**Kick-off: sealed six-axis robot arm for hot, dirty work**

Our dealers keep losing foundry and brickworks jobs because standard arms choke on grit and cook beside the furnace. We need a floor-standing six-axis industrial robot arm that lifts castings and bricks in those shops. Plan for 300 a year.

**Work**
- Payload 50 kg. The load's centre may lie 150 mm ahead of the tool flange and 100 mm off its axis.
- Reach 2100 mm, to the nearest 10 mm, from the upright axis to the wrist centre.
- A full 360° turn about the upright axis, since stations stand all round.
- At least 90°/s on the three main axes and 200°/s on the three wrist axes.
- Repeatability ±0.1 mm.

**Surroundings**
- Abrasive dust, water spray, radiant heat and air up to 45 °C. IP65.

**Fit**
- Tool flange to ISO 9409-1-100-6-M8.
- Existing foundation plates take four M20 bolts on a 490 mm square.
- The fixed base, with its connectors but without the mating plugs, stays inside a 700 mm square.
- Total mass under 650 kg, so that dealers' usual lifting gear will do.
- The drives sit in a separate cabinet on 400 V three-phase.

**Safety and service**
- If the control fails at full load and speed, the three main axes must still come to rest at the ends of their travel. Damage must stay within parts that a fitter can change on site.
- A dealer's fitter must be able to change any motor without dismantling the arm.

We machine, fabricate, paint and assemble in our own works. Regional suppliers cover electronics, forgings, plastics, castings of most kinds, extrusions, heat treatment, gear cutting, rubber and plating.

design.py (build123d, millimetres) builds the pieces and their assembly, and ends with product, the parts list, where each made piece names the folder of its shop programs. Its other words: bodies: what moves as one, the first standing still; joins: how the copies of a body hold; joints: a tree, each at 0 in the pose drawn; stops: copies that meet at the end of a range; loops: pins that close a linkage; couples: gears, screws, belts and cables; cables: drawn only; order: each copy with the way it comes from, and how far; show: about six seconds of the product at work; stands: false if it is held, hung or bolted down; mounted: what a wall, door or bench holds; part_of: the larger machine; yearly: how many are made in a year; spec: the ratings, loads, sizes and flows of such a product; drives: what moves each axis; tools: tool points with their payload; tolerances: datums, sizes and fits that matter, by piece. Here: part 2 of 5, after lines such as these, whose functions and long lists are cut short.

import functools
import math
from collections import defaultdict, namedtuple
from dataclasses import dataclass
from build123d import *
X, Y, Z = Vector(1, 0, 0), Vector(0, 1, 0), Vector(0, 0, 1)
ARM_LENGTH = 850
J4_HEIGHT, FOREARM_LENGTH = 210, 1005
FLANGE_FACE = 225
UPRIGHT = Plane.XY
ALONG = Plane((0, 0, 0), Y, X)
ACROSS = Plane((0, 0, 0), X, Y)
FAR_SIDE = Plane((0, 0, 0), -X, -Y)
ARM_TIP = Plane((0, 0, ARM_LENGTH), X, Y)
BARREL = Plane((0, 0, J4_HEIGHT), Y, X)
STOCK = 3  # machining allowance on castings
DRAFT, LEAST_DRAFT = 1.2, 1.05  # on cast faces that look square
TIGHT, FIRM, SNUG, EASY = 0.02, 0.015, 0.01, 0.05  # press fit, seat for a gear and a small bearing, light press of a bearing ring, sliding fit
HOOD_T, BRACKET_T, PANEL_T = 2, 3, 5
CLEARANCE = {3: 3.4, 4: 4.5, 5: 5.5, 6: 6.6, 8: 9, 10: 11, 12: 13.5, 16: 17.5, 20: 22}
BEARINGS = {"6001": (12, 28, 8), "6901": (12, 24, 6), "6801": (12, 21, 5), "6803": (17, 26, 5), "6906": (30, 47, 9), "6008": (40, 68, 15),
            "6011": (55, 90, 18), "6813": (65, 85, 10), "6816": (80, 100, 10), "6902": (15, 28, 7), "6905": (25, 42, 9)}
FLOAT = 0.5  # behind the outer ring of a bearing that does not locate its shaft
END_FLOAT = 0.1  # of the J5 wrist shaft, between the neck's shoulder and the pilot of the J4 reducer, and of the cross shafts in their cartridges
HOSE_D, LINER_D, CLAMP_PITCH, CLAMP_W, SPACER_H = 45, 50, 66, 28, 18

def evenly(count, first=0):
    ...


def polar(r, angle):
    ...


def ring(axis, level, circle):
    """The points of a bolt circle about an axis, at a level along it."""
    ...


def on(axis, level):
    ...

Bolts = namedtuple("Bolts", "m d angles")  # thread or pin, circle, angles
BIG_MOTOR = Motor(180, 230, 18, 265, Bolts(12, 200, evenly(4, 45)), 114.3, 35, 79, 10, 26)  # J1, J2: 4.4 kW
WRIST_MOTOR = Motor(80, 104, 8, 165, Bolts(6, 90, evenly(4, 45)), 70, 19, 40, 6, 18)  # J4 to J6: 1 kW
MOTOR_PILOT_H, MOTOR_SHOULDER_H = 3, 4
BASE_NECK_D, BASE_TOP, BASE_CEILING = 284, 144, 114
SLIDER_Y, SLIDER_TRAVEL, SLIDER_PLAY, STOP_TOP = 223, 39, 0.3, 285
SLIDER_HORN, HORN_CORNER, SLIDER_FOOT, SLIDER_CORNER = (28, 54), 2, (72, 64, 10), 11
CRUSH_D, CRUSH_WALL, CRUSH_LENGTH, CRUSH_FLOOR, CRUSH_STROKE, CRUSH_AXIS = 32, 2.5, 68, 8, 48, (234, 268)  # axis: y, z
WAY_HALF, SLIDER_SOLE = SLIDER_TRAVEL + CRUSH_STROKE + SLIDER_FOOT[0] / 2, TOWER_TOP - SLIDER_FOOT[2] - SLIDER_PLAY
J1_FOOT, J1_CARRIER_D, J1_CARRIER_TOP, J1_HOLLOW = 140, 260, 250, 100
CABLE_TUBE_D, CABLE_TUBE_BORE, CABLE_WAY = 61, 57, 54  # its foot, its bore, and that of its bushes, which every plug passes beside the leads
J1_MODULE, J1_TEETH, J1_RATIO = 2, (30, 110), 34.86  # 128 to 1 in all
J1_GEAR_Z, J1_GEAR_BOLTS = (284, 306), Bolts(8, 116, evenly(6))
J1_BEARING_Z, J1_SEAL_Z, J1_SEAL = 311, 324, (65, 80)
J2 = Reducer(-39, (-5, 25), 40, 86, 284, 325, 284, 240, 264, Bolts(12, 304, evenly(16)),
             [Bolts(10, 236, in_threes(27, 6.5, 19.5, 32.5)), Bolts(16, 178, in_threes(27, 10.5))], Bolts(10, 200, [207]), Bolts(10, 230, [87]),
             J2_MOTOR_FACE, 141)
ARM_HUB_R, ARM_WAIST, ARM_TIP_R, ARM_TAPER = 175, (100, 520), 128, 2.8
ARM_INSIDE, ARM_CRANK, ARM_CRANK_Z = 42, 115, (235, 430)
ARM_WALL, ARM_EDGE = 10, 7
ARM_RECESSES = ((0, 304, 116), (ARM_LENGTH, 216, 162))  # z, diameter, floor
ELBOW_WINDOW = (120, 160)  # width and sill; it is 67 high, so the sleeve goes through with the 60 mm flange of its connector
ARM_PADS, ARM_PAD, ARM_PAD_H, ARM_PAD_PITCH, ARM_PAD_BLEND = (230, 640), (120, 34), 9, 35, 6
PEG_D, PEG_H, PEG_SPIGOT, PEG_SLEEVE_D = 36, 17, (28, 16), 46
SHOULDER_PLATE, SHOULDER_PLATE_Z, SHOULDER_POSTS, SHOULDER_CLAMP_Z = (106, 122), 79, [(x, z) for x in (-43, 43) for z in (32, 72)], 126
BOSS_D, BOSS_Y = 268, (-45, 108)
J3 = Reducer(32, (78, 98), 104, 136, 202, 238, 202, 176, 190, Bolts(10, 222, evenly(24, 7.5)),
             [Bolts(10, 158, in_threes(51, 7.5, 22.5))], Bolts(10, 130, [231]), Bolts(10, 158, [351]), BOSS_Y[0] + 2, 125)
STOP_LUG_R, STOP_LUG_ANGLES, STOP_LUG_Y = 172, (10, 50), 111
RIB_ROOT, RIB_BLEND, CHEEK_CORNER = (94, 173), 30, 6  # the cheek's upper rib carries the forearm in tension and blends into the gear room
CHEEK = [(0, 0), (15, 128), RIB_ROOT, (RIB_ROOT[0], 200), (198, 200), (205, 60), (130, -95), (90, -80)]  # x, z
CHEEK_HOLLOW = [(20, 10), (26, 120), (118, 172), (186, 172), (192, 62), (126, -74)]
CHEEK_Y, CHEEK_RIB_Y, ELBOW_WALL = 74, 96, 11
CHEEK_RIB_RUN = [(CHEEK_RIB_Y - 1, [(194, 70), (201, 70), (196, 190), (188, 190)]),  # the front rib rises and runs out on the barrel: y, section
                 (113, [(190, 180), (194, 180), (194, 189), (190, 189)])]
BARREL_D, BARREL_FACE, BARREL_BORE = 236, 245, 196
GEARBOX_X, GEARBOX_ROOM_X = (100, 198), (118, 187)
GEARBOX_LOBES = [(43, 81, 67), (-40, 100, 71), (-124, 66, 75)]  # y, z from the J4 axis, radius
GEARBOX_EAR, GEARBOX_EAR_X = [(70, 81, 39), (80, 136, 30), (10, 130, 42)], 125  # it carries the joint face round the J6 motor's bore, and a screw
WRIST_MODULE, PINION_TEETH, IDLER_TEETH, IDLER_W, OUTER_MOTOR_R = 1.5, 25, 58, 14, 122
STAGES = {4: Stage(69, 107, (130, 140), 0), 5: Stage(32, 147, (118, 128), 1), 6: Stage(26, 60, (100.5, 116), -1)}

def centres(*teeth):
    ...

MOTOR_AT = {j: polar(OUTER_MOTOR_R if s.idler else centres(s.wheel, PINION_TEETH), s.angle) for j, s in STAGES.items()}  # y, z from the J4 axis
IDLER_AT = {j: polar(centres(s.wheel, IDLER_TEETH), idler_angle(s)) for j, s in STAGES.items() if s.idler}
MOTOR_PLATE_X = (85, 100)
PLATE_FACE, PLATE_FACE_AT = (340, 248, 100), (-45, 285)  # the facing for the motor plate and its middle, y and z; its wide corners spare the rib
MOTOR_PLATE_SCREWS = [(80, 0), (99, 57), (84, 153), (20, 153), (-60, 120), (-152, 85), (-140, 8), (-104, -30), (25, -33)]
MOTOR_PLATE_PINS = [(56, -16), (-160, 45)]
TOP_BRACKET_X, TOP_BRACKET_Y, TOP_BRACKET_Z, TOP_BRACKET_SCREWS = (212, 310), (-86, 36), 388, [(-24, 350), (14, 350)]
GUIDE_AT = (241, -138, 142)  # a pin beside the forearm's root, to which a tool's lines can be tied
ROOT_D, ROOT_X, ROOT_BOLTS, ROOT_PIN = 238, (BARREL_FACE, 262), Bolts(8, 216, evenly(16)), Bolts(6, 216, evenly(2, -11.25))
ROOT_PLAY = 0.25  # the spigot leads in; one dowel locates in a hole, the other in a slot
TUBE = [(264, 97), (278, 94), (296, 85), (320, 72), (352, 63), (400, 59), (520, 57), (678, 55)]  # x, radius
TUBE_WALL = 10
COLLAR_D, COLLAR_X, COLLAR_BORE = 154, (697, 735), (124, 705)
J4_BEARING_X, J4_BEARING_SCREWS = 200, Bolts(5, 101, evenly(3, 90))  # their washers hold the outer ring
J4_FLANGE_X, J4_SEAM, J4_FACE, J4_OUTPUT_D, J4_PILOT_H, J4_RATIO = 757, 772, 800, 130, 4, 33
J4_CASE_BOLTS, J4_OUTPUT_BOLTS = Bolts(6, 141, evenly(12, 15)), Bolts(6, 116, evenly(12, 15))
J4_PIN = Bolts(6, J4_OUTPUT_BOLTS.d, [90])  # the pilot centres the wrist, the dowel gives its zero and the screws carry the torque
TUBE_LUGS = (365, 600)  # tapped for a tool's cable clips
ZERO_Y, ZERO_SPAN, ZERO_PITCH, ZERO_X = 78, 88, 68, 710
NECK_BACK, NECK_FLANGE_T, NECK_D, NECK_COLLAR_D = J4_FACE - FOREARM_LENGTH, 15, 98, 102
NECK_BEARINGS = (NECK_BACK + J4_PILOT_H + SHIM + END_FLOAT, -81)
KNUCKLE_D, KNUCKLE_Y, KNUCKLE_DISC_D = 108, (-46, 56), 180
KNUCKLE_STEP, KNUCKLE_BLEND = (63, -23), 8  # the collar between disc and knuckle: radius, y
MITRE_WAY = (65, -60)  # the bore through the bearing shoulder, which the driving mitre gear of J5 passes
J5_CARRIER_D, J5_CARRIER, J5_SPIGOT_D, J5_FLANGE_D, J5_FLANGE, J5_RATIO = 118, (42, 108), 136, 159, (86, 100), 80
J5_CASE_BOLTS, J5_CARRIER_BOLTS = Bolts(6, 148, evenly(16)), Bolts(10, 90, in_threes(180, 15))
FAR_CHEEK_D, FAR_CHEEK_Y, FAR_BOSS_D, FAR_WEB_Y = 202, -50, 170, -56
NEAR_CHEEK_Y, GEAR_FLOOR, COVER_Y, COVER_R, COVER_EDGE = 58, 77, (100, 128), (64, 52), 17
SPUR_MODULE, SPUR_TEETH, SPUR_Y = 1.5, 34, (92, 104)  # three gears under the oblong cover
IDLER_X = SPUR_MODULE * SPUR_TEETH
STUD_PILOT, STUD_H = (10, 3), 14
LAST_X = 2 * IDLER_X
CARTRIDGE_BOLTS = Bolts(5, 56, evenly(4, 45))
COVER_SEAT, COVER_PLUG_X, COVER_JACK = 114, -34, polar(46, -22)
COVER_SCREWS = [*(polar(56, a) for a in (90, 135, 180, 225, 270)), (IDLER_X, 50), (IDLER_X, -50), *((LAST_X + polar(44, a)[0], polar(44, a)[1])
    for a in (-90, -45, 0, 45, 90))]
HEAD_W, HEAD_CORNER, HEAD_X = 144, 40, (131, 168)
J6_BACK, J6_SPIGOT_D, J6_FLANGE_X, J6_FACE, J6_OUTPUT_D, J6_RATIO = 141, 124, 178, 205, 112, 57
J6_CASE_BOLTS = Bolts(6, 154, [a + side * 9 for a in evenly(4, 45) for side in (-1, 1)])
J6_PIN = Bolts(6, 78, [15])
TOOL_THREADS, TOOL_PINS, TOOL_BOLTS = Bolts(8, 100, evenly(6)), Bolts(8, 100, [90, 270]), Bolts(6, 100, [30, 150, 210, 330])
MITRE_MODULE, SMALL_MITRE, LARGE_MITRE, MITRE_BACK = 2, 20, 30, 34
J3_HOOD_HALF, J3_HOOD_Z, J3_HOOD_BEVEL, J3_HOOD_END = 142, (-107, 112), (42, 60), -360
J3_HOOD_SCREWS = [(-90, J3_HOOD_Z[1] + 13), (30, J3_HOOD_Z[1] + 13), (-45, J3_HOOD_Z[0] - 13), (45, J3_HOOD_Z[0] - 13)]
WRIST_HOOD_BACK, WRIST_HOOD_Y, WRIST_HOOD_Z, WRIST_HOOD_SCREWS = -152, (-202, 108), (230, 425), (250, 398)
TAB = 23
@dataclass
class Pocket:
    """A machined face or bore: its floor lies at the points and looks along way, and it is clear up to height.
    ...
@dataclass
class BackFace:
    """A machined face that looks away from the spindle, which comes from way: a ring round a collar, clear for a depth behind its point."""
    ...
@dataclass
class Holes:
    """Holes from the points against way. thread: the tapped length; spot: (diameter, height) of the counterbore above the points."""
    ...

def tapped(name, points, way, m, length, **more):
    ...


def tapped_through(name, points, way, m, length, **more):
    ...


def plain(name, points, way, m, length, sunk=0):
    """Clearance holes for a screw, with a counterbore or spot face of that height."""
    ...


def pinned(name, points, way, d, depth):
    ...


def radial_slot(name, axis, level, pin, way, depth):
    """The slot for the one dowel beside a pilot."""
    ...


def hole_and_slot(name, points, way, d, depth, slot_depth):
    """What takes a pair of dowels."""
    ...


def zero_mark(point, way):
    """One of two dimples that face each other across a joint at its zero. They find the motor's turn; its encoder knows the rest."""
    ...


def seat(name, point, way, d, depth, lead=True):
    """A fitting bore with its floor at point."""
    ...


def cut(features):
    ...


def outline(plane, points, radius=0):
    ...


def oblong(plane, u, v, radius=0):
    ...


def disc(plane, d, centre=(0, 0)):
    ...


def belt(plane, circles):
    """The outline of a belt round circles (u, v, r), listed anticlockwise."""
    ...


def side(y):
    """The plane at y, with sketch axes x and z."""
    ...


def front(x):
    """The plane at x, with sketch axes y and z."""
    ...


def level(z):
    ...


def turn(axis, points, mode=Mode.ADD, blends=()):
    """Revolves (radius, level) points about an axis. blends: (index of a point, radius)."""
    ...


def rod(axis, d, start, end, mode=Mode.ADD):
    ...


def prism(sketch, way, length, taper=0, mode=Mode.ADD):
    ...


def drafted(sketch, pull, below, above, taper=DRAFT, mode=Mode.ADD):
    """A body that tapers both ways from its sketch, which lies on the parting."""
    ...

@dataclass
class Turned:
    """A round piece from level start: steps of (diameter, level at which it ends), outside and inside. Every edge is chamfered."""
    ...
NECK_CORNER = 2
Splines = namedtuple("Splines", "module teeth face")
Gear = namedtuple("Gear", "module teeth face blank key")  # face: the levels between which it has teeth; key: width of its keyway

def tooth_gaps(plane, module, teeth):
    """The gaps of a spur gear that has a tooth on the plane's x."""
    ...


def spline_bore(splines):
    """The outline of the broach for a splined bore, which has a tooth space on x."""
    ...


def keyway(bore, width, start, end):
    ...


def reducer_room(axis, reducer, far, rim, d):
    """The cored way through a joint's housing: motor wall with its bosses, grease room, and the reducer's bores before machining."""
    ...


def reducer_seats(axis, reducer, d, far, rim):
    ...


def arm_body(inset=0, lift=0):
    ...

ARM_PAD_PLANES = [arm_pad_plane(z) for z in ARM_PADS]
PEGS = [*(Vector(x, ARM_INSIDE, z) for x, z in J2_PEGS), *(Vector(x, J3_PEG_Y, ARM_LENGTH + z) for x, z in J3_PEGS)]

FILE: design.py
@functools.cache
def arm_skin():
    length, width = ARM_PAD
    with BuildPart() as skin:
        add(arm_body())
        split(bisect_by=Plane.YZ)
        arch = [f for f in skin.faces() if f.normal_at().Y > 0.8 and f.bounding_box().size.Z > ARM_LENGTH]
        fillet([e for f in arch for e in f.edges() if abs(e.center().X) > 1], ARM_EDGE)
        mirror(about=Plane.YZ)
        for plane in ARM_PAD_PLANES:
            with BuildPart():
                ends = (length - width) / 2
                prism(belt(plane.offset(-6), [(ends, 0, width / 2), (0, 1, width / 2), (-ends, 0, width / 2), (0, -1, width / 2)]), plane.z_dir, ARM_PAD_H + 8, 8)
                prism(outline(Plane(plane.origin + plane.y_dir * width, X, -plane.y_dir), [(-length, -9), (length, -9), (length, ARM_PAD_H - 2),
                    (0, ARM_PAD_H), (-length, ARM_PAD_H - 2)]), -plane.y_dir, 2 * width, mode=Mode.INTERSECT)
            fillet(skin.edges(Select.NEW), ARM_PAD_BLEND)
    return skin.part


@functools.cache
def arm_rooms():
    """The hollow with the two recesses that it joins, and the reliefs behind the reducers' outputs."""
    (_, hub_d, hub_floor), (tip, tip_d, tip_floor) = ARM_RECESSES
    with BuildPart() as hollow:
        add(arm_body(ARM_WALL + 1))
        prism(oblong(side(0), (-ARM_HUB_R, ARM_HUB_R), (60, tip - 50)), Y, 300, mode=Mode.INTERSECT)
        rod(ACROSS, hub_d + 2 * ARM_WALL + 4, 0, 300, Mode.SUBTRACT)
        with BuildPart(mode=Mode.SUBTRACT):  # the wall round the elbow's recess, whose window is open up to the arm's outer wall
            rod(ARM_TIP, tip_d + 2 * ARM_WALL + 4, 0, 300)
            prism(oblong(level(tip - 135), (-ELBOW_WINDOW[0] / 2, ELBOW_WINDOW[0] / 2), (ELBOW_WINDOW[1], 300), 14), Z, 60, mode=Mode.SUBTRACT)
            rod(ARM_TIP, tip_d - 20, 0, tip_floor + 2 * STOCK)
        for peg in PEGS:
            rod(Plane(peg, X, Y), PEG_D + 6, 0, 44, Mode.SUBTRACT)
        for plane in ARM_PAD_PLANES:
            prism(oblong(plane, (-32, 32), (-12, 12), 11), -plane.z_dir, ARM_WALL + 6, mode=Mode.SUBTRACT)
        prism(oblong(level(100), (-96, 96), (hub_floor + STOCK + 3, 194), 14), Z, 90)
        for axis, (_, d, floor) in zip((ACROSS, ARM_TIP), ARM_RECESSES):
            turn(axis, [(0, floor + STOCK), (d / 2 - 2, floor + STOCK), (d / 2, floor + 30), (d / 2, floor + 118), (0, floor + 118)], blends=[(1, 4)])
    reliefs = []
    for axis, reducer, inside, d in ((ACROSS, J2, ARM_INSIDE - STOCK - 6, 314), (ARM_TIP, J3, ARM_CRANK - 5, 224)):
        with BuildPart() as relief:
            turn(axis, [(0, inside), (d / 2, inside), (d / 2 - 3, reducer.face - 6), (reducer.output / 2 - STOCK, reducer.face - 6),
                        (reducer.output / 2 - STOCK, reducer.face - STOCK), (0, reducer.face - STOCK)], blends=[(2, 6)])
        reliefs.append(relief.part)
    return hollow.part, *reliefs


def hub_features(name, axis, reducer, d, floor):
    return [
        seat(f"{name} pilot", on(axis, reducer.face), -Y, reducer.output, 6),
        radial_slot(f"{name} dowel slot", axis, reducer.face, reducer.pin, -Y, 12),
        Pocket(f"{name} floor", [on(axis, floor)], Y, d - 14, STOCK + 1),
        *(plain(f"{name} bolts M{b.m}", ring(axis, floor - b.m, b), Y, b.m, floor - b.m - reducer.face + 1, sunk=b.m + 1) for b in reducer.output_bolts),
        tapped_through(f"{name} grease plug", ring(axis, floor - 3, reducer.plug), Y, 10, floor - reducer.face - 2, pitch=1, spot=(16, 4)),
    ]


ELBOW_CLAMP = [Vector(x, ARM_RECESSES[1][2], ARM_LENGTH - 4) for x in (-CLAMP_PITCH / 2, CLAMP_PITCH / 2)]
PEG_FLOORS = [peg + Y * (PEG_SPIGOT[1] + 0.5) for peg in PEGS]
ARM_FEATURES = [
    Pocket("inner face", [Vector(0, ARM_INSIDE, 50)], -Y, (2 * ARM_HUB_R + 24, 2 * ARM_HUB_R + 124, 100), STOCK + 2),
    *hub_features("shoulder", ACROSS, J2, *ARM_RECESSES[0][1:]),
    *hub_features("elbow", ARM_TIP, J3, *ARM_RECESSES[1][1:]),
    Pocket("stop peg faces", PEGS[2:], -Y, PEG_SLEEVE_D + 2, STOCK + 1),
    *(seat("stop peg seat", floor, -Y, PEG_SPIGOT[0], PEG_SPIGOT[1] + 0.5) for floor in PEG_FLOORS),
    *(tapped("stop peg screws", floors, -Y, 12, 18) for floors in (PEG_FLOORS[:2], PEG_FLOORS[2:])),
    tapped("cable plate screws", [Vector(x, ARM_RECESSES[0][2], z) for x, z in SHOULDER_POSTS], Y, 6, 12),
    tapped("cable clamp screws", ELBOW_CLAMP, Y, 6, 13),
]
ARM_JIG = [tapped("pad holes", [plane.from_local_coords((x * ARM_PAD_PITCH / 2, 0, ARM_PAD_H)) for x in (-1, 1)], plane.z_dir, 8, 14) for plane in ARM_PAD_PLANES]
ARM_MARKS = [zero_mark((ARM_HUB_R - 0.3, ARM_INSIDE + 6, 0), X), zero_mark((0.8 - ARM_TIP_R, ARM_CRANK + 8, ARM_LENGTH), -X)]


def make_lower_arm():
    with BuildPart() as arm:
        add(arm_skin())
        for room in arm_rooms():
            add(room, mode=Mode.SUBTRACT)
        cut(ARM_FEATURES + ARM_JIG + ARM_MARKS)
    return arm.part


# ================================================================ elbow housing
def gearbox_outline(x, centre, inset, crown=()):
    lobes = [(y, J4_HEIGHT + z, r - inset) for y, z, r in GEARBOX_LOBES]
    return belt(front(x), [(0, J4_HEIGHT, centre), lobes[0], *crown, *lobes[1:]])


def gear_window(x):
    """The way through the rear wall for the pinions, the idlers and the two small wheels."""
    gears = [((0, 0), STAGES[5].wheel), (IDLER_AT[6], IDLER_TEETH), (MOTOR_AT[6], PINION_TEETH), (MOTOR_AT[5], PINION_TEETH), (IDLER_AT[5], IDLER_TEETH)]
    return belt(front(x), [(y, J4_HEIGHT + z, centres(teeth) + 6) for (y, z), teeth in gears])


def gearbox_shell(section, length):
    """A length of the gear room's outside, with draft on its front."""
    back = GEARBOX_X[0] - STOCK
    with BuildPart(mode=Mode.PRIVATE) as shell:
        prism(section, X, length + 1)
        drafted(oblong(side(0), (back - 4, back + length), (0, 500)), Y, 220, 220, LEAST_DRAFT, Mode.INTERSECT)
    add(shell.part)


@functools.cache
def elbow_skin():
    (far, rim), back = BOSS_Y, GEARBOX_X[0] - STOCK
    half, (low, high), dz = J3_HOOD_HALF, J3_HOOD_Z, J3_HOOD_BEVEL[1]
    with BuildPart() as skin:
        with BuildPart():
            with BuildSketch(side(0), mode=Mode.PRIVATE) as cheek:
                Polygon(*CHEEK[::-1], align=None)
                for corner in CHEEK:
                    fillet(cheek.vertices().sort_by_distance(corner)[0], RIB_BLEND if corner == RIB_ROOT else CHEEK_CORNER)
            drafted(cheek.sketch, Y, -far, CHEEK_RIB_Y)
            prism(outline(side(CHEEK_Y), CHEEK_HOLLOW, 5), Y, CHEEK_RIB_Y - CHEEK_Y + 1, -3, Mode.SUBTRACT)
        drafted(disc(side(0), BOSS_D), Y, -far, rim + STOCK)
        # the wall that closes the hood of the J3 motor
        drafted(outline(side(0), [(half, high), (60, high + TAB + 3), (-125, high + TAB + 3), (-half - 2, high), (-half - 2, low + dz),
                                  (-70, low - TAB - 2), (70, low - TAB - 2), (half, low + dz)], 8), Y, -far, 8)
        loft([outline(side(far + 1), [(203, 60), (198, 150), (183, 150), (188, 63), (150, -16), (163, -22)]),
              outline(side(-92), [(201, 62), (197, 149), (186, 149), (190, 66), (188, 62), (198, 56)])], ruled=True)
        loft([outline(side(y), points) for y, points in CHEEK_RIB_RUN], ruled=True)
        with BuildSketch(side(CHEEK_Y - 2), mode=Mode.PRIVATE) as lug:  # it meets the stop pegs of J3
            Circle(STOP_LUG_R)
            Polygon((0, 0), *(polar(220, a) for a in STOP_LUG_ANGLES), align=None, mode=Mode.INTERSECT)
        prism(lug.sketch, Y, STOP_LUG_Y + 2 - CHEEK_Y, 3)
        gearbox_shell(gearbox_outline(back, 107, 0, [(0, J4_HEIGHT + 106, 70)]), GEARBOX_X[1] + 1 - back)
        gearbox_shell(belt(front(back), [(y, J4_HEIGHT + z, r) for y, z, r in GEARBOX_EAR]), GEARBOX_EAR_X - back)
        turn(BARREL, [(0, 125), (100, 125), (BARREL_D / 2, 185), (BARREL_D / 2, BARREL_FACE + STOCK), (0, BARREL_FACE + STOCK)], blends=[(2, 80)])
        drafted(oblong(side(0), (GEARBOX_X[1] - 10, TOP_BRACKET_X[0] + STOCK), (J4_HEIGHT + 110, 366)), Y, 40, 30, 2)
        drafted(oblong(side(0), (GUIDE_AT[0] - 28, GUIDE_AT[0] + 5), (GUIDE_AT[2] - 16, GUIDE_AT[2] + 16), 6), Y, 14 - GUIDE_AT[1], 10)
    return skin.part


@functools.cache
def elbow_rooms():
    """The gear room of the wrist drives, the J3 boss, and the hollow of the cheek."""
    back, face = GEARBOX_ROOM_X
    with BuildPart() as gears:
        prism(gearbox_outline(back, BARREL_BORE / 2 - STOCK, ELBOW_WALL), X, face - back)
        prism(gear_window(GEARBOX_X[0] - 10), X, back - GEARBOX_X[0] + 11)
        rod(BARREL, BARREL_BORE - 2 * STOCK - 1, face - 1, BARREL_FACE + 2 * STOCK)
    with BuildPart() as cheek:
        prism(outline(side(BOSS_Y[0] - 6), CHEEK_HOLLOW, 5), Y, CHEEK_Y - ELBOW_WALL - BOSS_Y[0] + 6)
        prism(oblong(side(-60), (100, 210), (-90, 96)), Y, 200, mode=Mode.INTERSECT)
        rod(ACROSS, BOSS_D - 4, -60, CHEEK_Y, Mode.SUBTRACT)
        prism(oblong(side(-60), (176, 210), (-90, 120)), Y, 25, mode=Mode.SUBTRACT)
    return gears.part, reducer_room(ACROSS, J3, *BOSS_Y, 240), cheek.part


def behind_elbow(x, points):
    return [Vector(x, y, J4_HEIGHT + z) for y, z in points]


ELBOW_FEATURES = [
    *reducer_seats(ACROSS, J3, BOSS_D, *BOSS_Y),
    tapped("hood screws", [Vector(x, BOSS_Y[0], z) for x, z in J3_HOOD_SCREWS], -Y, 6, 11),
    Pocket("forearm face", [on(BARREL, BARREL_FACE)], X, BARREL_D + 10, STOCK + 1),
    seat("forearm seat", on(BARREL, BARREL_FACE - 8), X, BARREL_BORE, 8),
    tapped("forearm bolts", ring(BARREL, BARREL_FACE, ROOT_BOLTS), X, 8, 16),
    pinned("forearm dowels", ring(BARREL, BARREL_FACE, ROOT_PIN), X, 6, 10),
    Pocket("bracket pad", [Vector(TOP_BRACKET_X[0], -5, 356)], X, (110, 50, 11), STOCK + 1, x_dir=Y),
    tapped("bracket screws", [Vector(TOP_BRACKET_X[0], y, z) for y, z in TOP_BRACKET_SCREWS], X, 6, 12),
    tapped("guide pin", [Vector(GUIDE_AT)], X, 10, 14, spot=(22, 5)),
    Pocket("motor plate face", [Vector(GEARBOX_X[0], *PLATE_FACE_AT)], -X, PLATE_FACE, 36, x_dir=Y),
    tapped("motor plate screws", behind_elbow(GEARBOX_X[0], MOTOR_PLATE_SCREWS), -X, 6, 12),
    pinned("motor plate dowels", behind_elbow(GEARBOX_X[0], MOTOR_PLATE_PINS), -X, 6, 10),
    tapped_through("grease plug", [Vector(150, 104, J4_HEIGHT + 20)], Y, 10, 13, pitch=1, spot=(16, 8)),
]
ELBOW_DRAINS = [
    tapped_through("grease drain of the gear room", [Vector(150, -199, J4_HEIGHT + GEARBOX_LOBES[2][1])], -Y, 10, 15, pitch=1),
    tapped_through("grease drain of J3", [Vector(-BOSS_D / 2, 15, 0)], -X, 10, 16, pitch=1),
]
ELBOW_MARK = zero_mark((2 - BOSS_D / 2, BOSS_Y[1] - 6, 0), -X)


def make_elbow_housing():
    with BuildPart() as elbow:
        add(elbow_skin())
        add(elbow_rooms(), mode=Mode.SUBTRACT)
        cut([*ELBOW_FEATURES, *ELBOW_DRAINS, ELBOW_MARK])
    return elbow.part


# ================================================================ forearm tube
ROOT_SPIGOT_X, ROOT_BOSS_D = BARREL_FACE - 6, 116
# What the lathe leaves, as (radius, x): the root from the bearing boss to the flange, its seats for bearing and seal, the flange's front.
ROOT_TURNED = [(38, J4_BEARING_X), (ROOT_BOSS_D / 2 - 1, J4_BEARING_X), (ROOT_BOSS_D / 2, J4_BEARING_X + 1), (ROOT_BOSS_D / 2, ROOT_SPIGOT_X),
               ((BARREL_BORE - ROOT_PLAY) / 2 - 1, ROOT_SPIGOT_X),
               ((BARREL_BORE - ROOT_PLAY) / 2, ROOT_SPIGOT_X + 1), ((BARREL_BORE - ROOT_PLAY) / 2, ROOT_X[0]), (ROOT_D / 2 - 1, ROOT_X[0]),
               (ROOT_D / 2, ROOT_X[0] + 1), (ROOT_D / 2, ROOT_X[1] + 5)]
ROOT_SEAL_X = J4_BEARING_X + 27
ROOT_BORED = [(46, J4_BEARING_X), ((90 - SNUG) / 2, J4_BEARING_X + 1), ((90 - SNUG) / 2, J4_BEARING_X + 18), (85 / 2, J4_BEARING_X + 18),
              (85 / 2, ROOT_SEAL_X), (38, ROOT_SEAL_X)]
FLANGE_FRONT = (100, ROOT_X[1])


def tube_section(points, spline):
    with BuildSketch(Plane.XY) as section:
        with BuildLine():
            wall = Spline(*spline)
            Polyline(wall @ 1, *points, wall @ 0)
        make_face()
    return section.sketch


@functools.cache
def forearm_skin():
    collar, root, end, s = COLLAR_D / 2, ROOT_D / 2 + STOCK, COLLAR_X[1] + STOCK, STOCK
    with BuildPart() as skin:
        revolve(tube_section([(690, 59), (COLLAR_X[0] - 1, 66), (COLLAR_X[0], collar - 2), (COLLAR_X[0] + 2, collar), (end, collar), (end + 1, 0),
                              (J4_BEARING_X - s - 2, 0), (J4_BEARING_X - s, ROOT_BOSS_D / 2 + s),
                              (ROOT_SPIGOT_X - s - 1, ROOT_BOSS_D / 2 + s), (ROOT_SPIGOT_X - s, BARREL_BORE / 2 + s),
                              (ROOT_X[0] - s - 1, BARREL_BORE / 2 + s), (ROOT_X[0] - s, root), (ROOT_X[1] + 1, root)], TUBE), Axis.X)
        drafted(oblong(level(0), (ZERO_X - 11, ZERO_X + 11), (50, ZERO_Y + STOCK)), Z, ZERO_SPAN / 2, ZERO_SPAN / 2, 2)
        for x in TUBE_LUGS:
            turn(Plane((x, 0, 0), X, Z), [(0, 45), (15, 45), (11, 72), (0, 72)], blends=[(2, 3)])
        turn(Plane((COLLAR_X[0] - 16, 0, 0), X, -Z), [(0, 45), (14, 45), (11, 70), (0, 70)], blends=[(2, 3)])
    return skin.part


def forearm_room():
    inside = [(x + 4 * (r > 70), r - TUBE_WALL - 3 * (r > 70)) for x, r in TUBE[1:]]
    with BuildPart() as room:
        revolve(tube_section([(COLLAR_BORE[1] + 2, 45), (COLLAR_BORE[1] + 2, COLLAR_BORE[0] / 2 - STOCK),
                              (COLLAR_X[1] + 10, COLLAR_BORE[0] / 2 - STOCK), (COLLAR_X[1] + 10, 0), (J4_BEARING_X - 12, 0), (J4_BEARING_X - 12, 40),
                              (ROOT_X[0] + 2, 40), (ROOT_X[0] + 8, 46), (ROOT_X[0] + 8, 78), (ROOT_X[0] + 14, 84)], inside), Axis.X)
    return room.part


FOREARM_FEATURES = [
    plain("root bolts", ring(ALONG, ROOT_X[0], ROOT_BOLTS), -X, 8, ROOT_X[1] - ROOT_X[0] + 1),
    *hole_and_slot("root dowel", ring(ALONG, ROOT_X[0], ROOT_PIN), -X, 6, ROOT_X[1] - ROOT_X[0] + 1, 11),
    tapped("bearing screws", ring(ALONG, J4_BEARING_X, J4_BEARING_SCREWS), -X, 5, 12),
    Pocket("collar face", [on(ALONG, COLLAR_X[1])], X, COLLAR_D + 6, STOCK + 2),
    seat("reducer seat", on(ALONG, COLLAR_BORE[1] - 1), X, COLLAR_BORE[0], COLLAR_X[1] - COLLAR_BORE[1] + 1),
    tapped("reducer bolts", ring(ALONG, COLLAR_X[1], J4_CASE_BOLTS), X, 6, 16),
    Pocket("zero plate pad", [Vector(ZERO_X, ZERO_Y, 0)], Y, (46, ZERO_SPAN + 24, 11), STOCK + 1),
    tapped("zero plate screws", [Vector(ZERO_X - 3, ZERO_Y, z * ZERO_PITCH / 2) for z in (-1, 1)], Y, 4, 8),
]
FOREARM_JIG = [
    tapped("lug holes", [Vector(x, 0, 72) for x in TUBE_LUGS], Z, 8, 12),
    tapped_through("sealing air inlet", [Vector(COLLAR_X[0] - 16, 0, -70)], -Z, 10, 27, pitch=1),
]


def turned_forearm():
    far = ROOT_D
    with BuildPart() as tube:
        add(forearm_skin())
        add(forearm_room(), mode=Mode.SUBTRACT)
        turn(ALONG, [*ROOT_TURNED, (far, ROOT_TURNED[-1][1]), (far, J4_BEARING_X - 10), (ROOT_TURNED[0][0], J4_BEARING_X - 10)], Mode.SUBTRACT)
        turn(ALONG, [*ROOT_BORED, (ROOT_BORED[-1][0], J4_BEARING_X)], Mode.SUBTRACT)
        turn(ALONG, [FLANGE_FRONT, (far, ROOT_X[1]), (far, ROOT_X[1] + 4), (FLANGE_FRONT[0], ROOT_X[1] + 4)], Mode.SUBTRACT)
    return tube.part


def make_forearm_tube():
    with BuildPart() as tube:
        add(turned_forearm())
        cut(FOREARM_FEATURES + FOREARM_JIG)
    return tube.part


# ================================================================ wrist neck
NECK_FLANGE_X = NECK_BACK + NECK_FLANGE_T
NECK_PAD_X = NECK_BACK + NECK_FLANGE_T / 2


@functools.cache
def neck_skin():
    far, near = KNUCKLE_Y
    r, knuckle, rim, (step, step_y) = NECK_D / 2, KNUCKLE_D / 2, KNUCKLE_DISC_D / 2, KNUCKLE_STEP
    with BuildPart() as skin:
        turn(ALONG, [(0, NECK_BACK - STOCK), (J4_OUTPUT_D / 2, NECK_BACK - STOCK), (J4_OUTPUT_D / 2, NECK_FLANGE_X + STOCK),
                     (r, NECK_FLANGE_X + STOCK), (r - 2, -70), (r - 4, 0), (0, 0)], blends=[(3, 3)])
        turn(ACROSS, [(0, far - 16), (knuckle + 1, far - 16), (knuckle, near + STOCK - 1), (0, near + STOCK)])
        fillet(skin.edges(Select.NEW), KNUCKLE_BLEND)
        rod(ACROSS, KNUCKLE_DISC_D - 30, far - 16, far, Mode.SUBTRACT)
        turn(ACROSS, [(0, far - STOCK - 2), (rim, far - STOCK), (rim, far + 8), (step + 1, far + 10), (step, step_y), (0, step_y + 10)],
             blends=[(2, 5), (3, 4), (4, 4)])
        prism(oblong(front(NECK_BACK - STOCK), (42, ZERO_Y + STOCK), (-ZERO_SPAN / 2, ZERO_SPAN / 2), 3), X, NECK_FLANGE_T + 2 * STOCK)
        for way in (Z, -Z):  # pads for a tool's cable clips
            prism(oblong(level(way.Z * 35), (-150, -110), (-13, 13), 6), way, 21, 5)
    return skin.part


def neck_room():
    bore, cored = BEARINGS["6008"][1] / 2, MITRE_WAY[0] / 2 - 2
    with BuildPart() as room:
        turn(ALONG, [(0, NECK_BACK - 10), (cored, NECK_BACK - 10), (cored, -175), (bore + 3, -169), (bore + 3, -92), (cored, -86),
                     (cored, MITRE_WAY[1] - 4), (bore - 1, MITRE_WAY[1] - 1), (bore - 1, -30), (cored, 0), (0, 0)])
        turn(ACROSS, [(0, KNUCKLE_Y[0] - 10), (36, KNUCKLE_Y[0] - 10), (36, MITRE_BACK), (19, MITRE_BACK), (19, KNUCKLE_Y[1] + 10),
                      (0, KNUCKLE_Y[1] + 10)], blends=[(2, 5)])
    return room.part


CARTRIDGE_PILOT = 44

NECK_FEATURES = [
    Pocket("reducer face", [on(ACROSS, KNUCKLE_Y[0])], -Y, FAR_CHEEK_D + 8, STOCK + 3),
    seat("carrier pilot", on(FAR_SIDE, J5_CARRIER[0]), -Y, J5_CARRIER_D, -KNUCKLE_Y[0] - J5_CARRIER[0]),
    tapped("carrier bolts", ring(FAR_SIDE, J5_CARRIER[0], J5_CARRIER_BOLTS), -Y, 10, 19),
    Pocket("cartridge face", [on(ACROSS, KNUCKLE_Y[1])], Y, KNUCKLE_D + 6, STOCK + 1),
    seat("cartridge pilot", on(ACROSS, KNUCKLE_Y[1] + 1), -Y, CARTRIDGE_PILOT, KNUCKLE_Y[1] - MITRE_BACK + 2, lead=False),  # in line with the carrier pilot
    tapped("cartridge screws", ring(ACROSS, KNUCKLE_Y[1], CARTRIDGE_BOLTS), Y, 5, 15),
    Pocket("zero plate pad", [Vector(NECK_PAD_X, ZERO_Y, 0)], Y, (44, ZERO_SPAN + 24, 11), STOCK + 1),
    tapped("zero plate screws", [Vector(NECK_PAD_X, ZERO_Y, z * ZERO_PITCH / 2) for z in (-1, 1)], Y, 4, 8),
    Pocket("flange face", [on(ALONG, NECK_BACK)], -X, 196, STOCK + 1),
    seat("way of the mitre gear", on(ALONG, MITRE_WAY[1]), -X, MITRE_WAY[0], MITRE_WAY[1] - NECK_BACK, lead=False),
    seat("bearing bore", on(ALONG, NECK_BEARINGS[1] + 15), -X, BEARINGS["6008"][1] - SNUG, NECK_BEARINGS[1] + 15 - NECK_BACK),
    BackFace("seat of the screw heads", [on(ALONG, NECK_FLANGE_X)], -X, NECK_COLLAR_D, 196, 6),  # it stays bare of paint
    plain("flange screws", ring(ALONG, NECK_BACK, J4_OUTPUT_BOLTS), -X, 6, NECK_FLANGE_T + 1),
    radial_slot("flange dowel slot", ALONG, NECK_BACK, J4_PIN, -X, 11),
]
OUTLET_WAY = Vector(1, 0, 0).rotate(Axis.Y, 25)
NECK_OUTLET = tapped_through("grease outlet", [OUTLET_WAY * (KNUCKLE_D / 2 + 1) - Y * 12], OUTLET_WAY, 10, 22, pitch=1)
NECK_JIG = [NECK_OUTLET, zero_mark((0, KNUCKLE_Y[0] + 3, KNUCKLE_DISC_D / 2), Z),
            *(tapped("pad holes", [Vector(x, 0, way.Z * 56) for x in (-140, -120)], way, 6, 10) for way in (Z, -Z))]


def make_wrist_neck():
    with BuildPart() as neck:
        add(neck_skin())
        add(neck_room(), mode=Mode.SUBTRACT)
        cut(NECK_FEATURES + NECK_JIG)
    return neck.part


# ================================================================ wrist body and its oblong cover
LAST = Plane((LAST_X, 0, 0), X, Y)
IDLER = Plane((IDLER_X, 0, 0), X, Y)


def cover_outline(y, inset=0):
    return belt(side(y), [(0, 0, COVER_R[0] - inset), (LAST_X, 0, COVER_R[1] - inset)])


def between(u, v):
    """Trims the body being built to a box with draft along z."""
    drafted(oblong(level(0), u, v), Z, 110, 110, LEAST_DRAFT, Mode.INTERSECT)


@functools.cache
def wrist_skin():
    far, half = -J5_FLANGE[0], HEAD_W / 2
    with BuildPart() as skin:
        with BuildPart():
            prism(cover_outline(NEAR_CHEEK_Y - 1), Y, COVER_Y[0] + STOCK + 2 - NEAR_CHEEK_Y)
            between((-100, 200), (NEAR_CHEEK_Y, COVER_Y[0] + STOCK))
        with BuildPart():
            turn(ACROSS, [(0, far - 6), (FAR_BOSS_D / 2, far - 6), (FAR_BOSS_D / 2, far + 8), (FAR_CHEEK_D / 2, far + 12),
                          (FAR_CHEEK_D / 2, FAR_CHEEK_Y + 1), (0, FAR_CHEEK_Y + 1)], blends=[(3, 5)])
            between((-120, 200), (far - STOCK - 1, FAR_CHEEK_Y))
        with BuildPart():
            prism(belt(side(far + 10), [(0, 0, FAR_CHEEK_D / 2 - 1), (HEAD_X[1] - 22, -32, 18), (HEAD_X[1] - 22, 32, 18)]), Y, FAR_WEB_Y - far - 9)
            between((-120, 200), (far + 12, FAR_WEB_Y))
        with BuildPart():
            prism(outline(front(HEAD_X[0] - 1), [(half + 1, 0), (half - 1, half), (1 - half, half), (-half - 1, 0), (1 - half, -half),
                                                 (half - 1, -half)], HEAD_CORNER), X, HEAD_X[1] + STOCK + 3 - HEAD_X[0])
            between((HEAD_X[0], HEAD_X[1] + STOCK + 1), (-100, 100))
        turn(LAST, [(0, -33), (33, -32), (34, 30), (44, 46), (44, NEAR_CHEEK_Y + 4), (0, NEAR_CHEEK_Y + 4)], blends=[(1, 22)])
        turn(ALONG, [(0, LAST_X), (31, LAST_X), (33, HEAD_X[0] - 10), (44, HEAD_X[0] + 3), (0, HEAD_X[0] + 3)])
    return skin.part


@functools.cache
def wrist_rooms():
    """The gear room with the ways to both bevel pairs, and the bore of the far cheek."""
    with BuildPart() as gears:
        prism(cover_outline(GEAR_FLOOR + STOCK, 15), Y, COVER_Y[0] - GEAR_FLOOR + 6)
        rod(ACROSS, 74, NEAR_CHEEK_Y - 6, GEAR_FLOOR + STOCK + 1)
        turn(LAST, [(0, -25.5), (25.5, -25.5), (25.5, MITRE_BACK - 2), (19, MITRE_BACK - 2), (19, KNUCKLE_Y[1] + STOCK), (33, KNUCKLE_Y[1] + STOCK),
                    (33, GEAR_FLOOR + STOCK + 1), (0, GEAR_FLOOR + STOCK + 1)], blends=[(1, 15)])
        turn(ALONG, [(0, LAST_X), (25, LAST_X), (26, J6_BACK + STOCK), (J6_SPIGOT_D / 2 - STOCK, J6_BACK + STOCK),
                     (J6_SPIGOT_D / 2 - STOCK, HEAD_X[1] + 10), (0, HEAD_X[1] + 10)])
    with BuildPart() as bore:
        rod(ACROSS, J5_SPIGOT_D - 2 * STOCK, -J5_FLANGE[0] - 10, FAR_CHEEK_Y + 4)
    return gears.part, bore.part


CHEEK_BEARING_Y = GEAR_FLOOR - FLOAT - 10  # it floats both ways: the reducer alone locates the wrist body
WRIST_FEATURES = [
    Pocket("reducer face", [on(FAR_SIDE, J5_FLANGE[0])], -Y, FAR_BOSS_D + 10, STOCK + 2),
    seat("reducer seat", on(ACROSS, FAR_CHEEK_Y + 1), -Y, J5_SPIGOT_D, J5_FLANGE[0] + FAR_CHEEK_Y + 1),
    tapped("reducer bolts", ring(FAR_SIDE, J5_FLANGE[0], J5_CASE_BOLTS), -Y, 6, 17),
    Pocket("cover face", [Vector(45, COVER_Y[0], 0)], Y, (236, 146, 40), STOCK + 1),
    Pocket("gear room floor", [on(ACROSS, GEAR_FLOOR)], Y, 94, STOCK + 1),
    seat("bearing seat", on(ACROSS, CHEEK_BEARING_Y - FLOAT), Y, 85 - SNUG, 10 + 2 * FLOAT),
    seat("seal seat", on(ACROSS, NEAR_CHEEK_Y - 1), Y, 80, CHEEK_BEARING_Y - FLOAT - NEAR_CHEEK_Y + 1, lead=False),
    Pocket("cartridge recess", [on(LAST, KNUCKLE_Y[1])], Y, 72, GEAR_FLOOR + STOCK + 1 - KNUCKLE_Y[1]),
    seat("cartridge pilot", on(LAST, MITRE_BACK - 3), Y, CARTRIDGE_PILOT, KNUCKLE_Y[1] - MITRE_BACK + 3),
    tapped("cartridge screws", ring(LAST, KNUCKLE_Y[1], CARTRIDGE_BOLTS), Y, 5, 15),
    Pocket("stud face", [on(IDLER, GEAR_FLOOR)], Y, 24, STOCK + 1),
    seat("stud pilot", on(IDLER, GEAR_FLOOR - STUD_PILOT[1]), Y, *STUD_PILOT, lead=False),
    tapped_through("stud screw", [on(IDLER, GEAR_FLOOR - STUD_PILOT[1])], Y, 6, GEAR_FLOOR - STUD_PILOT[1] - NEAR_CHEEK_Y + 1),
    tapped("cover screws", [Vector(x, COVER_Y[0], z) for x, z in COVER_SCREWS], Y, 5, 13),
    Pocket("head face", [on(ALONG, HEAD_X[1])], X, 180, STOCK + 2),
    seat("reducer seat of J6", on(ALONG, J6_BACK - 0.5), X, J6_SPIGOT_D, HEAD_X[1] - J6_BACK + 0.5),
    tapped("reducer bolts of J6", ring(ALONG, HEAD_X[1], J6_CASE_BOLTS), X, 6, 17),
]
WRIST_OUTLET = tapped_through("grease outlet", [Vector(LAST_X, 0, 34)], Z, 10, 13, pitch=1)
WRIST_MARKS = [zero_mark((0, FAR_CHEEK_Y - 7, FAR_CHEEK_D / 2), Z), zero_mark((HEAD_X[1] - 5, 0, HEAD_W / 2), Z)]


def make_wrist_body():
    with BuildPart() as body:
        add(wrist_skin())
        add(wrist_rooms(), mode=Mode.SUBTRACT)
        cut([*WRIST_FEATURES, WRIST_OUTLET, *WRIST_MARKS])
    return body.part


def cover_skin():
    joint, top = COVER_Y
    with BuildPart() as skin:
        prism(cover_outline(joint - STOCK), Y, top - joint + STOCK, 2)
        fillet(skin.faces().sort_by(Axis.Y)[-1].edges(), COVER_EDGE)
    return skin.part


def cover_room():
    joint, top = COVER_Y
    with BuildPart() as room:
        prism(cover_outline(joint - 2 * STOCK, 16), Y, top - joint + 2 * STOCK - 9, 4)
        fillet(room.faces().sort_by(Axis.Y)[-1].edges(), 8)
    return room.part


COVER_FEATURES = [
    Pocket("joint face", [Vector(45, COVER_Y[0], 0)], -Y, (236, 146, 40), STOCK + 1),
    Holes("screws", [Vector(x, COVER_SEAT, z) for x, z in COVER_SCREWS], Y, CLEARANCE[5], COVER_SEAT - COVER_Y[0] + STOCK + 1,
          spot=(9.5, COVER_Y[1] - COVER_SEAT + 1)),
    tapped_through("grease plug", [Vector(COVER_PLUG_X, COVER_Y[1] - 1.5, 0)], Y, 10, 12, pitch=1, spot=(16, 2.5)),
    tapped_through("jacking thread", [Vector(LAST_X + COVER_JACK[0], COVER_SEAT, COVER_JACK[1])], Y, 4, COVER_SEAT - COVER_Y[0] + 1,
                   spot=(5, COVER_Y[1] - COVER_SEAT + 1)),
]


def make_oblong_cover():
    with BuildPart() as cover:
        add(cover_skin())
        add(cover_room(), mode=Mode.SUBTRACT)
        cut(COVER_FEATURES)
    return cover.part


# ================================================================ the tool flange, the round cover
def tips(module, teeth):
    return module * (teeth + 2)


CABLE_TUBE = Turned(BASE_CEILING - 1, [(CABLE_TUBE_D + 2 * TIGHT, J1_FOOT), (J1_SEAL[0], J1_SEAL_Z + 12)], [(CABLE_TUBE_BORE, J1_SEAL_Z + 12)], edge=0.6)
TUBE_BUSH = Turned(-12, [(CABLE_TUBE_BORE + 0.1, 0), (CABLE_TUBE_D - 1, 5)], [(CABLE_WAY, 5)], edge=0.6)  # keeps the leads off the rims of the tube
CENTRE_GEAR = Gear(J1_MODULE, J1_TEETH[1], J1_GEAR_Z,
                   Turned(J1_GEAR_Z[0], [(tips(J1_MODULE, J1_TEETH[1]), J1_GEAR_Z[1]), (86, J1_BEARING_Z), (80 + TIGHT, J1_BEARING_Z + 10)],
                          [(80, J1_GEAR_Z[0] + 5), (68, J1_BEARING_Z + 10)]), None)
CENTRE_GEAR_HOLES = plain("bolts", ring(UPRIGHT, J1_GEAR_Z[1] - 8, J1_GEAR_BOLTS), Z, 8, 15, sunk=9)
CENTRE_GEAR_EYES = Holes("handling holes", ring(UPRIGHT, J1_GEAR_Z[1], Bolts(8, 170, evenly(3, 30))), Z, 8.5, J1_GEAR_Z[1] - J1_GEAR_Z[0] + 1)
J1_PINION = Gear(J1_MODULE, J1_TEETH[0], (J1_GEAR_Z[0] - 1, J1_GEAR_Z[1] + 1),
                 Turned(J1_GEAR_Z[0] - 1, [(tips(J1_MODULE, J1_TEETH[0]), J1_GEAR_Z[1] + 1), (52, 345)], [(BIG_MOTOR.shaft, 345)]), BIG_MOTOR.key)
J1_SET_SCREW = tapped_through("set screw", [Vector(-26, 0, 332)], -X, 8, 10)
# The wrist pinion passes the motor's pilot hole. A screw draws it against the shoulder of the motor shaft.
PINION_X = (MOTOR_PLATE_X[1] + 1, STAGES[4].teeth_x[1])
WRIST_PINION = Gear(WRIST_MODULE, PINION_TEETH, PINION_X,
                    Turned(MOTOR_PLATE_X[0] + MOTOR_SHOULDER_H, [(30, PINION_X[0]), (tips(WRIST_MODULE, PINION_TEETH), PINION_X[1])],
                           [(WRIST_MOTOR.shaft, PINION_X[1])]), WRIST_MOTOR.key)


def wrist_wheel(joint, bore, hub=(), undercut=None):
    start, end = STAGES[joint].teeth_x
    steps = [(tips(WRIST_MODULE, STAGES[joint].wheel), end), *hub]
    return Gear(WRIST_MODULE, STAGES[joint].wheel, (start, end), Turned(start, steps, [(bore, steps[-1][1])], undercut=undercut), 5)


def idler_wheel(module, teeth):
    """It runs on two bearings, with a shoulder between their outer rings."""
    return Gear(module, teeth, (0, IDLER_W), Turned(0, [(tips(module, teeth), IDLER_W)], [(24 - SNUG, 6.1), (21, IDLER_W - 6.1), (24 - SNUG, IDLER_W)]), None)


def idler_stud(*foot):
    top = foot[-1][1] + IDLER_W - 0.5
    return Turned(0.3 - STUD_PILOT[1], [(STUD_PILOT[0] - TIGHT, 0), *foot, (12 + SNUG, top)], [(CLEARANCE[6], top)], edge=0.4)


# Each of the three shafts in the forearm has a bearing at both ends and a seal against the elbow's grease.
J5_BEARINGS_X, J6_FRONT_X, J4_SOCKET_X = (142, 672), 707, (645, 682)
J5_SPLINES, J6_SPLINES = Splines(1, 28, (694, 712)), Splines(0.6, 18, (722, 738))  # they slide into the wrist's shafts, greased for life
J5_KEYWAY_GROOVE = (36, 123, 126)  # a seal runs on the J5 wheel's hub, so the keyway ends here and the round press fit behind it keeps the grease in
WHEELS = {4: wrist_wheel(4, 55, [(65, J4_BEARING_X)]), 5: wrist_wheel(5, 30, [(40, J5_BEARINGS_X[0] - 1), (34, J5_BEARINGS_X[0])], J5_KEYWAY_GROOVE),
          6: wrist_wheel(6, 15)}
J4_SHAFT = Turned(STAGES[4].teeth_x[0], [(55 + TIGHT, J4_BEARING_X + 18), (60, J4_SOCKET_X[0] - 1), (55 - EASY, J4_SOCKET_X[1] - 1)],
                  [(47 - SNUG, J5_BEARINGS_X[0] + 9), (44, J5_BEARINGS_X[1] - FLOAT), (47 - SNUG, J4_SOCKET_X[1] - 1)], ((5, 20, 186), (5, 20, 658)))
J5_SHAFT = Turned(STAGES[5].teeth_x[0], [(30 + FIRM, J5_BEARINGS_X[0] + 9), (32, J5_BEARINGS_X[1]), (30 + SNUG, J5_SPLINES.face[0] - 6), (29.8, J5_SPLINES.face[1])],
                  [(23, STAGES[5].teeth_x[0] + 4), (20, J6_FRONT_X - FLOAT), (21 - SNUG, J5_SPLINES.face[1])], ((5, 14, 132),),
                  edge=0.3, neck=(25.4, J5_BEARINGS_X[1] + 10, J5_SPLINES.face[0]))
J6_SHAFT = Turned(MOTOR_PLATE_X[1] - 8, [(12 + SNUG, MOTOR_PLATE_X[1]), (15 + TIGHT, STAGES[6].teeth_x[1]), (17, 124), (18, J6_FRONT_X - 4), (14, J6_FRONT_X),
                                         (12 + SNUG, J6_SPLINES.face[0] - 4), (11.8, J6_SPLINES.face[1])], None, ((5, 14, 108),),
                  neck=(9.2, J6_FRONT_X + 5.5, J6_SPLINES.face[0]))
J5_TAIL, J6_TAIL = (splines.face[0] - FOREARM_LENGTH for splines in (J5_SPLINES, J6_SPLINES))
LARGE_MITRE_BACK, SPLINE_DEPTH = -NECK_BEARINGS[1] - 15, 20
J5_WRIST_SHAFT = Turned(J5_TAIL, [(38, NECK_BEARINGS[0]), (40 + TIGHT, NECK_BEARINGS[0] + 15), (45, NECK_BEARINGS[1]), (40 + TIGHT, -LARGE_MITRE_BACK),
                                  (35 + TIGHT, -MITRE_BACK)],
                        [(26.6, J5_TAIL + SPLINE_DEPTH + 1), (26 - SNUG, J6_TAIL + 6), (23, J6_TAIL + 10), (20, -MITRE_BACK - 6), (24 - SNUG, -MITRE_BACK)],
                        ((5, 14, -55),), undercut=(31, J5_TAIL + SPLINE_DEPTH - 1, J5_TAIL + SPLINE_DEPTH + 2))
J6_WRIST_SHAFT = Turned(J6_TAIL, [(17 + SNUG, J6_TAIL + 13), (18, -MITRE_BACK - 10), (15, -MITRE_BACK - 6), (12 + SNUG, -15.5)],
                        [(9.9, J6_TAIL + SPLINE_DEPTH + 1), (0, -15.5)], ((4, 16, -25),), undercut=(12.6, J6_TAIL + SPLINE_DEPTH - 3, J6_TAIL + SPLINE_DEPTH))
CARTRIDGE_TOP = GEAR_FLOOR + 6
# The two 6001 are clamped against the shaft's collar. The cartridge's shoulders stand closer by the end float, so that the balls carry none of it
CROSS_COLLAR_D, CROSS_COLLAR = 16, (MITRE_BACK + 8, CARTRIDGE_TOP - 8)
CARTRIDGE_SHOULDERS, SHOULDER_BAND = (CROSS_COLLAR[0], CROSS_COLLAR[1] - END_FLOAT), 0.02  # plus or minus, for each shoulder
CROSS_SHAFT = Turned(15.5, [(12 + SNUG, CROSS_COLLAR[0]), (CROSS_COLLAR_D, CROSS_COLLAR[1]), (12 + SNUG, CARTRIDGE_TOP), (12 - EASY, SPUR_Y[1] - 0.5)], None,
                     ((4, 16, 25), (4, 16, SPUR_Y[0] + 2)))
CROSS_SHAFT_THREAD = tapped("end screw", [Vector(0, 0, CROSS_SHAFT.end)], Z, 5, 11)
CARTRIDGE = Turned(MITRE_BACK, [(CARTRIDGE_PILOT - EASY, KNUCKLE_Y[1]), (65 + TIGHT, GEAR_FLOOR - FLOAT), (71, CARTRIDGE_TOP)],
                   [(28 - SNUG, CARTRIDGE_SHOULDERS[0]), (24, CARTRIDGE_SHOULDERS[1]), (28 - SNUG, CARTRIDGE_TOP)])
CARTRIDGE_HOLES = plain("screws", ring(UPRIGHT, CARTRIDGE_TOP, CARTRIDGE_BOLTS), Z, 5, CARTRIDGE_TOP - KNUCKLE_Y[1] + 1)
SPUR = Gear(SPUR_MODULE, SPUR_TEETH, SPUR_Y,
            Turned(CARTRIDGE_TOP, [(15, CARTRIDGE_TOP + 2), (24, SPUR_Y[0]), (tips(SPUR_MODULE, SPUR_TEETH), SPUR_Y[1])], [(12, SPUR_Y[1])]), 4)
IDLER_GEAR, MOTOR_IDLER = idler_wheel(SPUR_MODULE, SPUR_TEETH), idler_wheel(WRIST_MODULE, IDLER_TEETH)
IDLER_STUD, SHORT_STUD = idler_stud((22, STUD_H - 2), (15, STUD_H)), idler_stud((15, STAGES[6].teeth_x[1] - IDLER_W - MOTOR_PLATE_X[1]))
STOP_PEG = Turned(-PEG_SPIGOT[1], [(PEG_SPIGOT[0] - EASY, 0), (PEG_D, PEG_H)], [(CLEARANCE[12], PEG_H - 13), (19.5, PEG_H)], edge=1)
CRUSH_TUBE = Turned(0, [(CRUSH_D, CRUSH_FLOOR + CRUSH_LENGTH)], [(0, CRUSH_FLOOR), (CRUSH_D - 2 * CRUSH_WALL, CRUSH_FLOOR + CRUSH_LENGTH)])
CRUSH_THREAD = tapped_through("screw", [on(UPRIGHT, 0)], -Z, 8, CRUSH_FLOOR)
TOOL_FLANGE = Turned(J6_FLANGE_X + 12, [(140, FLANGE_FACE - 10), (134, FLANGE_FACE - 6), (125 - TIGHT, FLANGE_FACE)],
                     [(128, J6_FACE - 4), (J6_OUTPUT_D, J6_FACE), (0, FLANGE_FACE - 6), (63, FLANGE_FACE)], edge=1)
TOOL_FLANGE_MARK = zero_mark((0, TOOL_FLANGE.outside[0][0] / 2, TOOL_FLANGE.start + 5), Y)
TOOL_FLANGE_HOLES = [
    tapped_through("tool threads", ring(UPRIGHT, FLANGE_FACE, TOOL_THREADS), Z, 8, FLANGE_FACE - J6_FACE + 1),
    pinned("tool dowels", ring(UPRIGHT, FLANGE_FACE, TOOL_PINS), Z, 8, 10),
    Holes("fixing screws", ring(UPRIGHT, FLANGE_FACE - 7, TOOL_BOLTS), Z, CLEARANCE[6], FLANGE_FACE - J6_FACE - 6, spot=(10.5, 8)),
]
TOOL_FLANGE_SLOT = radial_slot("reducer dowel slot", UPRIGHT, J6_FACE, J6_PIN, -Z, 11)
ROUND_COVER = Turned(J5_FLANGE[1], [(J5_FLANGE_D, J5_FLANGE[1] + 6), (135, J5_CARRIER[1] + 8)], [(126, J5_CARRIER[1] + 3), (0, J5_CARRIER[1] + 8)], edge=1.5)
ROUND_COVER_HOLES = plain("screws", ring(UPRIGHT, J5_FLANGE[1] + 6, J5_CASE_BOLTS), Z, 6, 7)


def turned_piece(blank, *features):
    with BuildPart() as piece:
        blank.build()
        cut(features)
    return piece.part


def splined_shaft(blank, splines):
    start, end = splines.face
    with BuildPart() as shaft:
        blank.build()
        extrude(tooth_gaps(level(start - NECK_CORNER), splines.module, splines.teeth), end - start + NECK_CORNER, dir=Z, mode=Mode.SUBTRACT)
    return shaft.part


def splined_socket(blank, splines):
    with BuildPart() as shaft:
        blank.build()
        prism(outline(level(blank.start), spline_bore(splines)), Z, blank.undercut[1] + 1 - blank.start, mode=Mode.SUBTRACT)
    return shaft.part


def keyway_span(blank):
    """The levels between which a keyway is cut: through the hub, or into the groove in its bore."""
    return blank.undercut[1] + 1 if blank.undercut else blank.start, blank.inside[0][1]


def gear_piece(gear, *features):
    start, end = gear.face
    with BuildPart() as piece:
        gear.blank.build()
        extrude(tooth_gaps(level(start), gear.module, gear.teeth), end - start, dir=Z, mode=Mode.SUBTRACT)
        if gear.key:
            keyway(gear.blank.inside[0][0], gear.key, *keyway_span(gear.blank))
        cut(features)
    return piece.part


def make_cable_tube():
    return turned_piece(CABLE_TUBE)


def make_tube_bush():
    return turned_piece(TUBE_BUSH)


def make_centre_gear():
    return gear_piece(CENTRE_GEAR, CENTRE_GEAR_HOLES, CENTRE_GEAR_EYES)


def make_j1_pinion():
    return gear_piece(J1_PINION, J1_SET_SCREW)


def make_wrist_pinion():
    return gear_piece(WRIST_PINION)


def make_motor_idler():
    return gear_piece(MOTOR_IDLER)


def make_j4_wheel():
    return gear_piece(WHEELS[4])


def make_j5_wheel():
    return gear_piece(WHEELS[5])


def make_j6_wheel():
    return gear_piece(WHEELS[6])


def make_j4_shaft():
    return turned_piece(J4_SHAFT)


def make_j5_shaft():
    return splined_shaft(J5_SHAFT, J5_SPLINES)


def make_j6_shaft():
    return splined_shaft(J6_SHAFT, J6_SPLINES)


def make_j5_wrist_shaft():
    return splined_socket(J5_WRIST_SHAFT, J5_SPLINES)


def make_j6_wrist_shaft():
    return splined_socket(J6_WRIST_SHAFT, J6_SPLINES)


def make_cross_shaft():
    return turned_piece(CROSS_SHAFT, CROSS_SHAFT_THREAD)


def make_cartridge():
    return turned_piece(CARTRIDGE, CARTRIDGE_HOLES)


def make_spur_gear():
    return gear_piece(SPUR)


def make_idler_gear():
    return gear_piece(IDLER_GEAR)


def make_idler_stud():
    return turned_piece(IDLER_STUD)


def make_short_stud():
    return turned_piece(SHORT_STUD)


def make_stop_slider():
    """Its foot runs under the guide. The lug meets the inner half of its horn, and the horn's outer half meets a tube."""
    with BuildPart() as slider:
        with BuildSketch(level(SLIDER_SOLE)):
            RectangleRounded(*SLIDER_FOOT[:2], SLIDER_CORNER)
        extrude(amount=SLIDER_FOOT[2])
        with BuildSketch(level(SLIDER_SOLE)):
            RectangleRounded(*SLIDER_HORN, HORN_CORNER)
        extrude(amount=STOP_TOP - SLIDER_SOLE)
    return slider.part


def make_crush_tube():
    return turned_piece(CRUSH_TUBE, CRUSH_THREAD)


def make_stop_peg():
    return turned_piece(STOP_PEG)


def make_tool_flange():
    return turned_piece(TOOL_FLANGE, *TOOL_FLANGE_HOLES, TOOL_FLANGE_SLOT, TOOL_FLANGE_MARK)


def make_round_cover():
    return turned_piece(ROUND_COVER, ROUND_COVER_HOLES)


# ================================================================ plate of the wrist motors
PLATE_Y, PLATE_Z = (WRIST_HOOD_Y[0] + HOOD_T, WRIST_HOOD_Y[1] - HOOD_T), WRIST_HOOD_Z[1] - HOOD_T
MOTOR_PLATE_OUTLINE, MOTOR_PLATE_CORNER = [(PLATE_Y[1], PLATE_Z), (PLATE_Y[0], PLATE_Z), (PLATE_Y[0], 226), (-115, 168), (55, 168), (PLATE_Y[1], 215)], 6
WRIST_MOTOR_AXES, IDLER_AXES = ({j: Plane((0, y, J4_HEIGHT + z), Y, X) for j, (y, z) in places.items()} for places in (MOTOR_AT, IDLER_AT))
STUD_FLOORS = [on(axis, MOTOR_PLATE_X[1] - STUD_PILOT[1]) for axis in IDLER_AXES.values()]
MOTOR_PLATE_T = MOTOR_PLATE_X[1] - MOTOR_PLATE_X[0]
MOTOR_PLATE_FEATURES = [
    Pocket("motor pilots", [on(axis, MOTOR_PLATE_X[0]) for axis in WRIST_MOTOR_AXES.values()], X, WRIST_MOTOR.pilot, MOTOR_PLATE_T + 0.5, fit=True),
    seat("bearing seat", on(BARREL, MOTOR_PLATE_X[1] - 8), X, 28 - SNUG, 8),
    Pocket("relief for the inner ring", [on(BARREL, MOTOR_PLATE_X[1] - 10)], X, 24, 2.5),
    *(seat("stud pilot", floor, X, *STUD_PILOT, lead=False) for floor in STUD_FLOORS),
    tapped_through("stud screws", STUD_FLOORS, X, 6, MOTOR_PLATE_T - STUD_PILOT[1] + 1),
    *hole_and_slot("dowel", behind_elbow(MOTOR_PLATE_X[1], MOTOR_PLATE_PINS), X, 6, 11, 11),
    Holes("motor screws", [p for axis in WRIST_MOTOR_AXES.values() for p in ring(axis, MOTOR_PLATE_X[0], WRIST_MOTOR.bolts)], -X, 6, 11.5, thread=9.5),
    plain("plate screws", behind_elbow(MOTOR_PLATE_X[0], MOTOR_PLATE_SCREWS), -X, 6, MOTOR_PLATE_T + 1),
    *(tapped("hood screws", [Vector(sum(MOTOR_PLATE_X) / 2, y, z) for z in WRIST_HOOD_SCREWS], way, 5, 10) for y, way in zip(PLATE_Y, (-Y, Y))),
]


def make_motor_plate():
    with BuildPart() as plate:
        prism(outline(front(MOTOR_PLATE_X[0]), MOTOR_PLATE_OUTLINE, MOTOR_PLATE_CORNER), X, MOTOR_PLATE_T)
        cut(MOTOR_PLATE_FEATURES)
    return plate.part
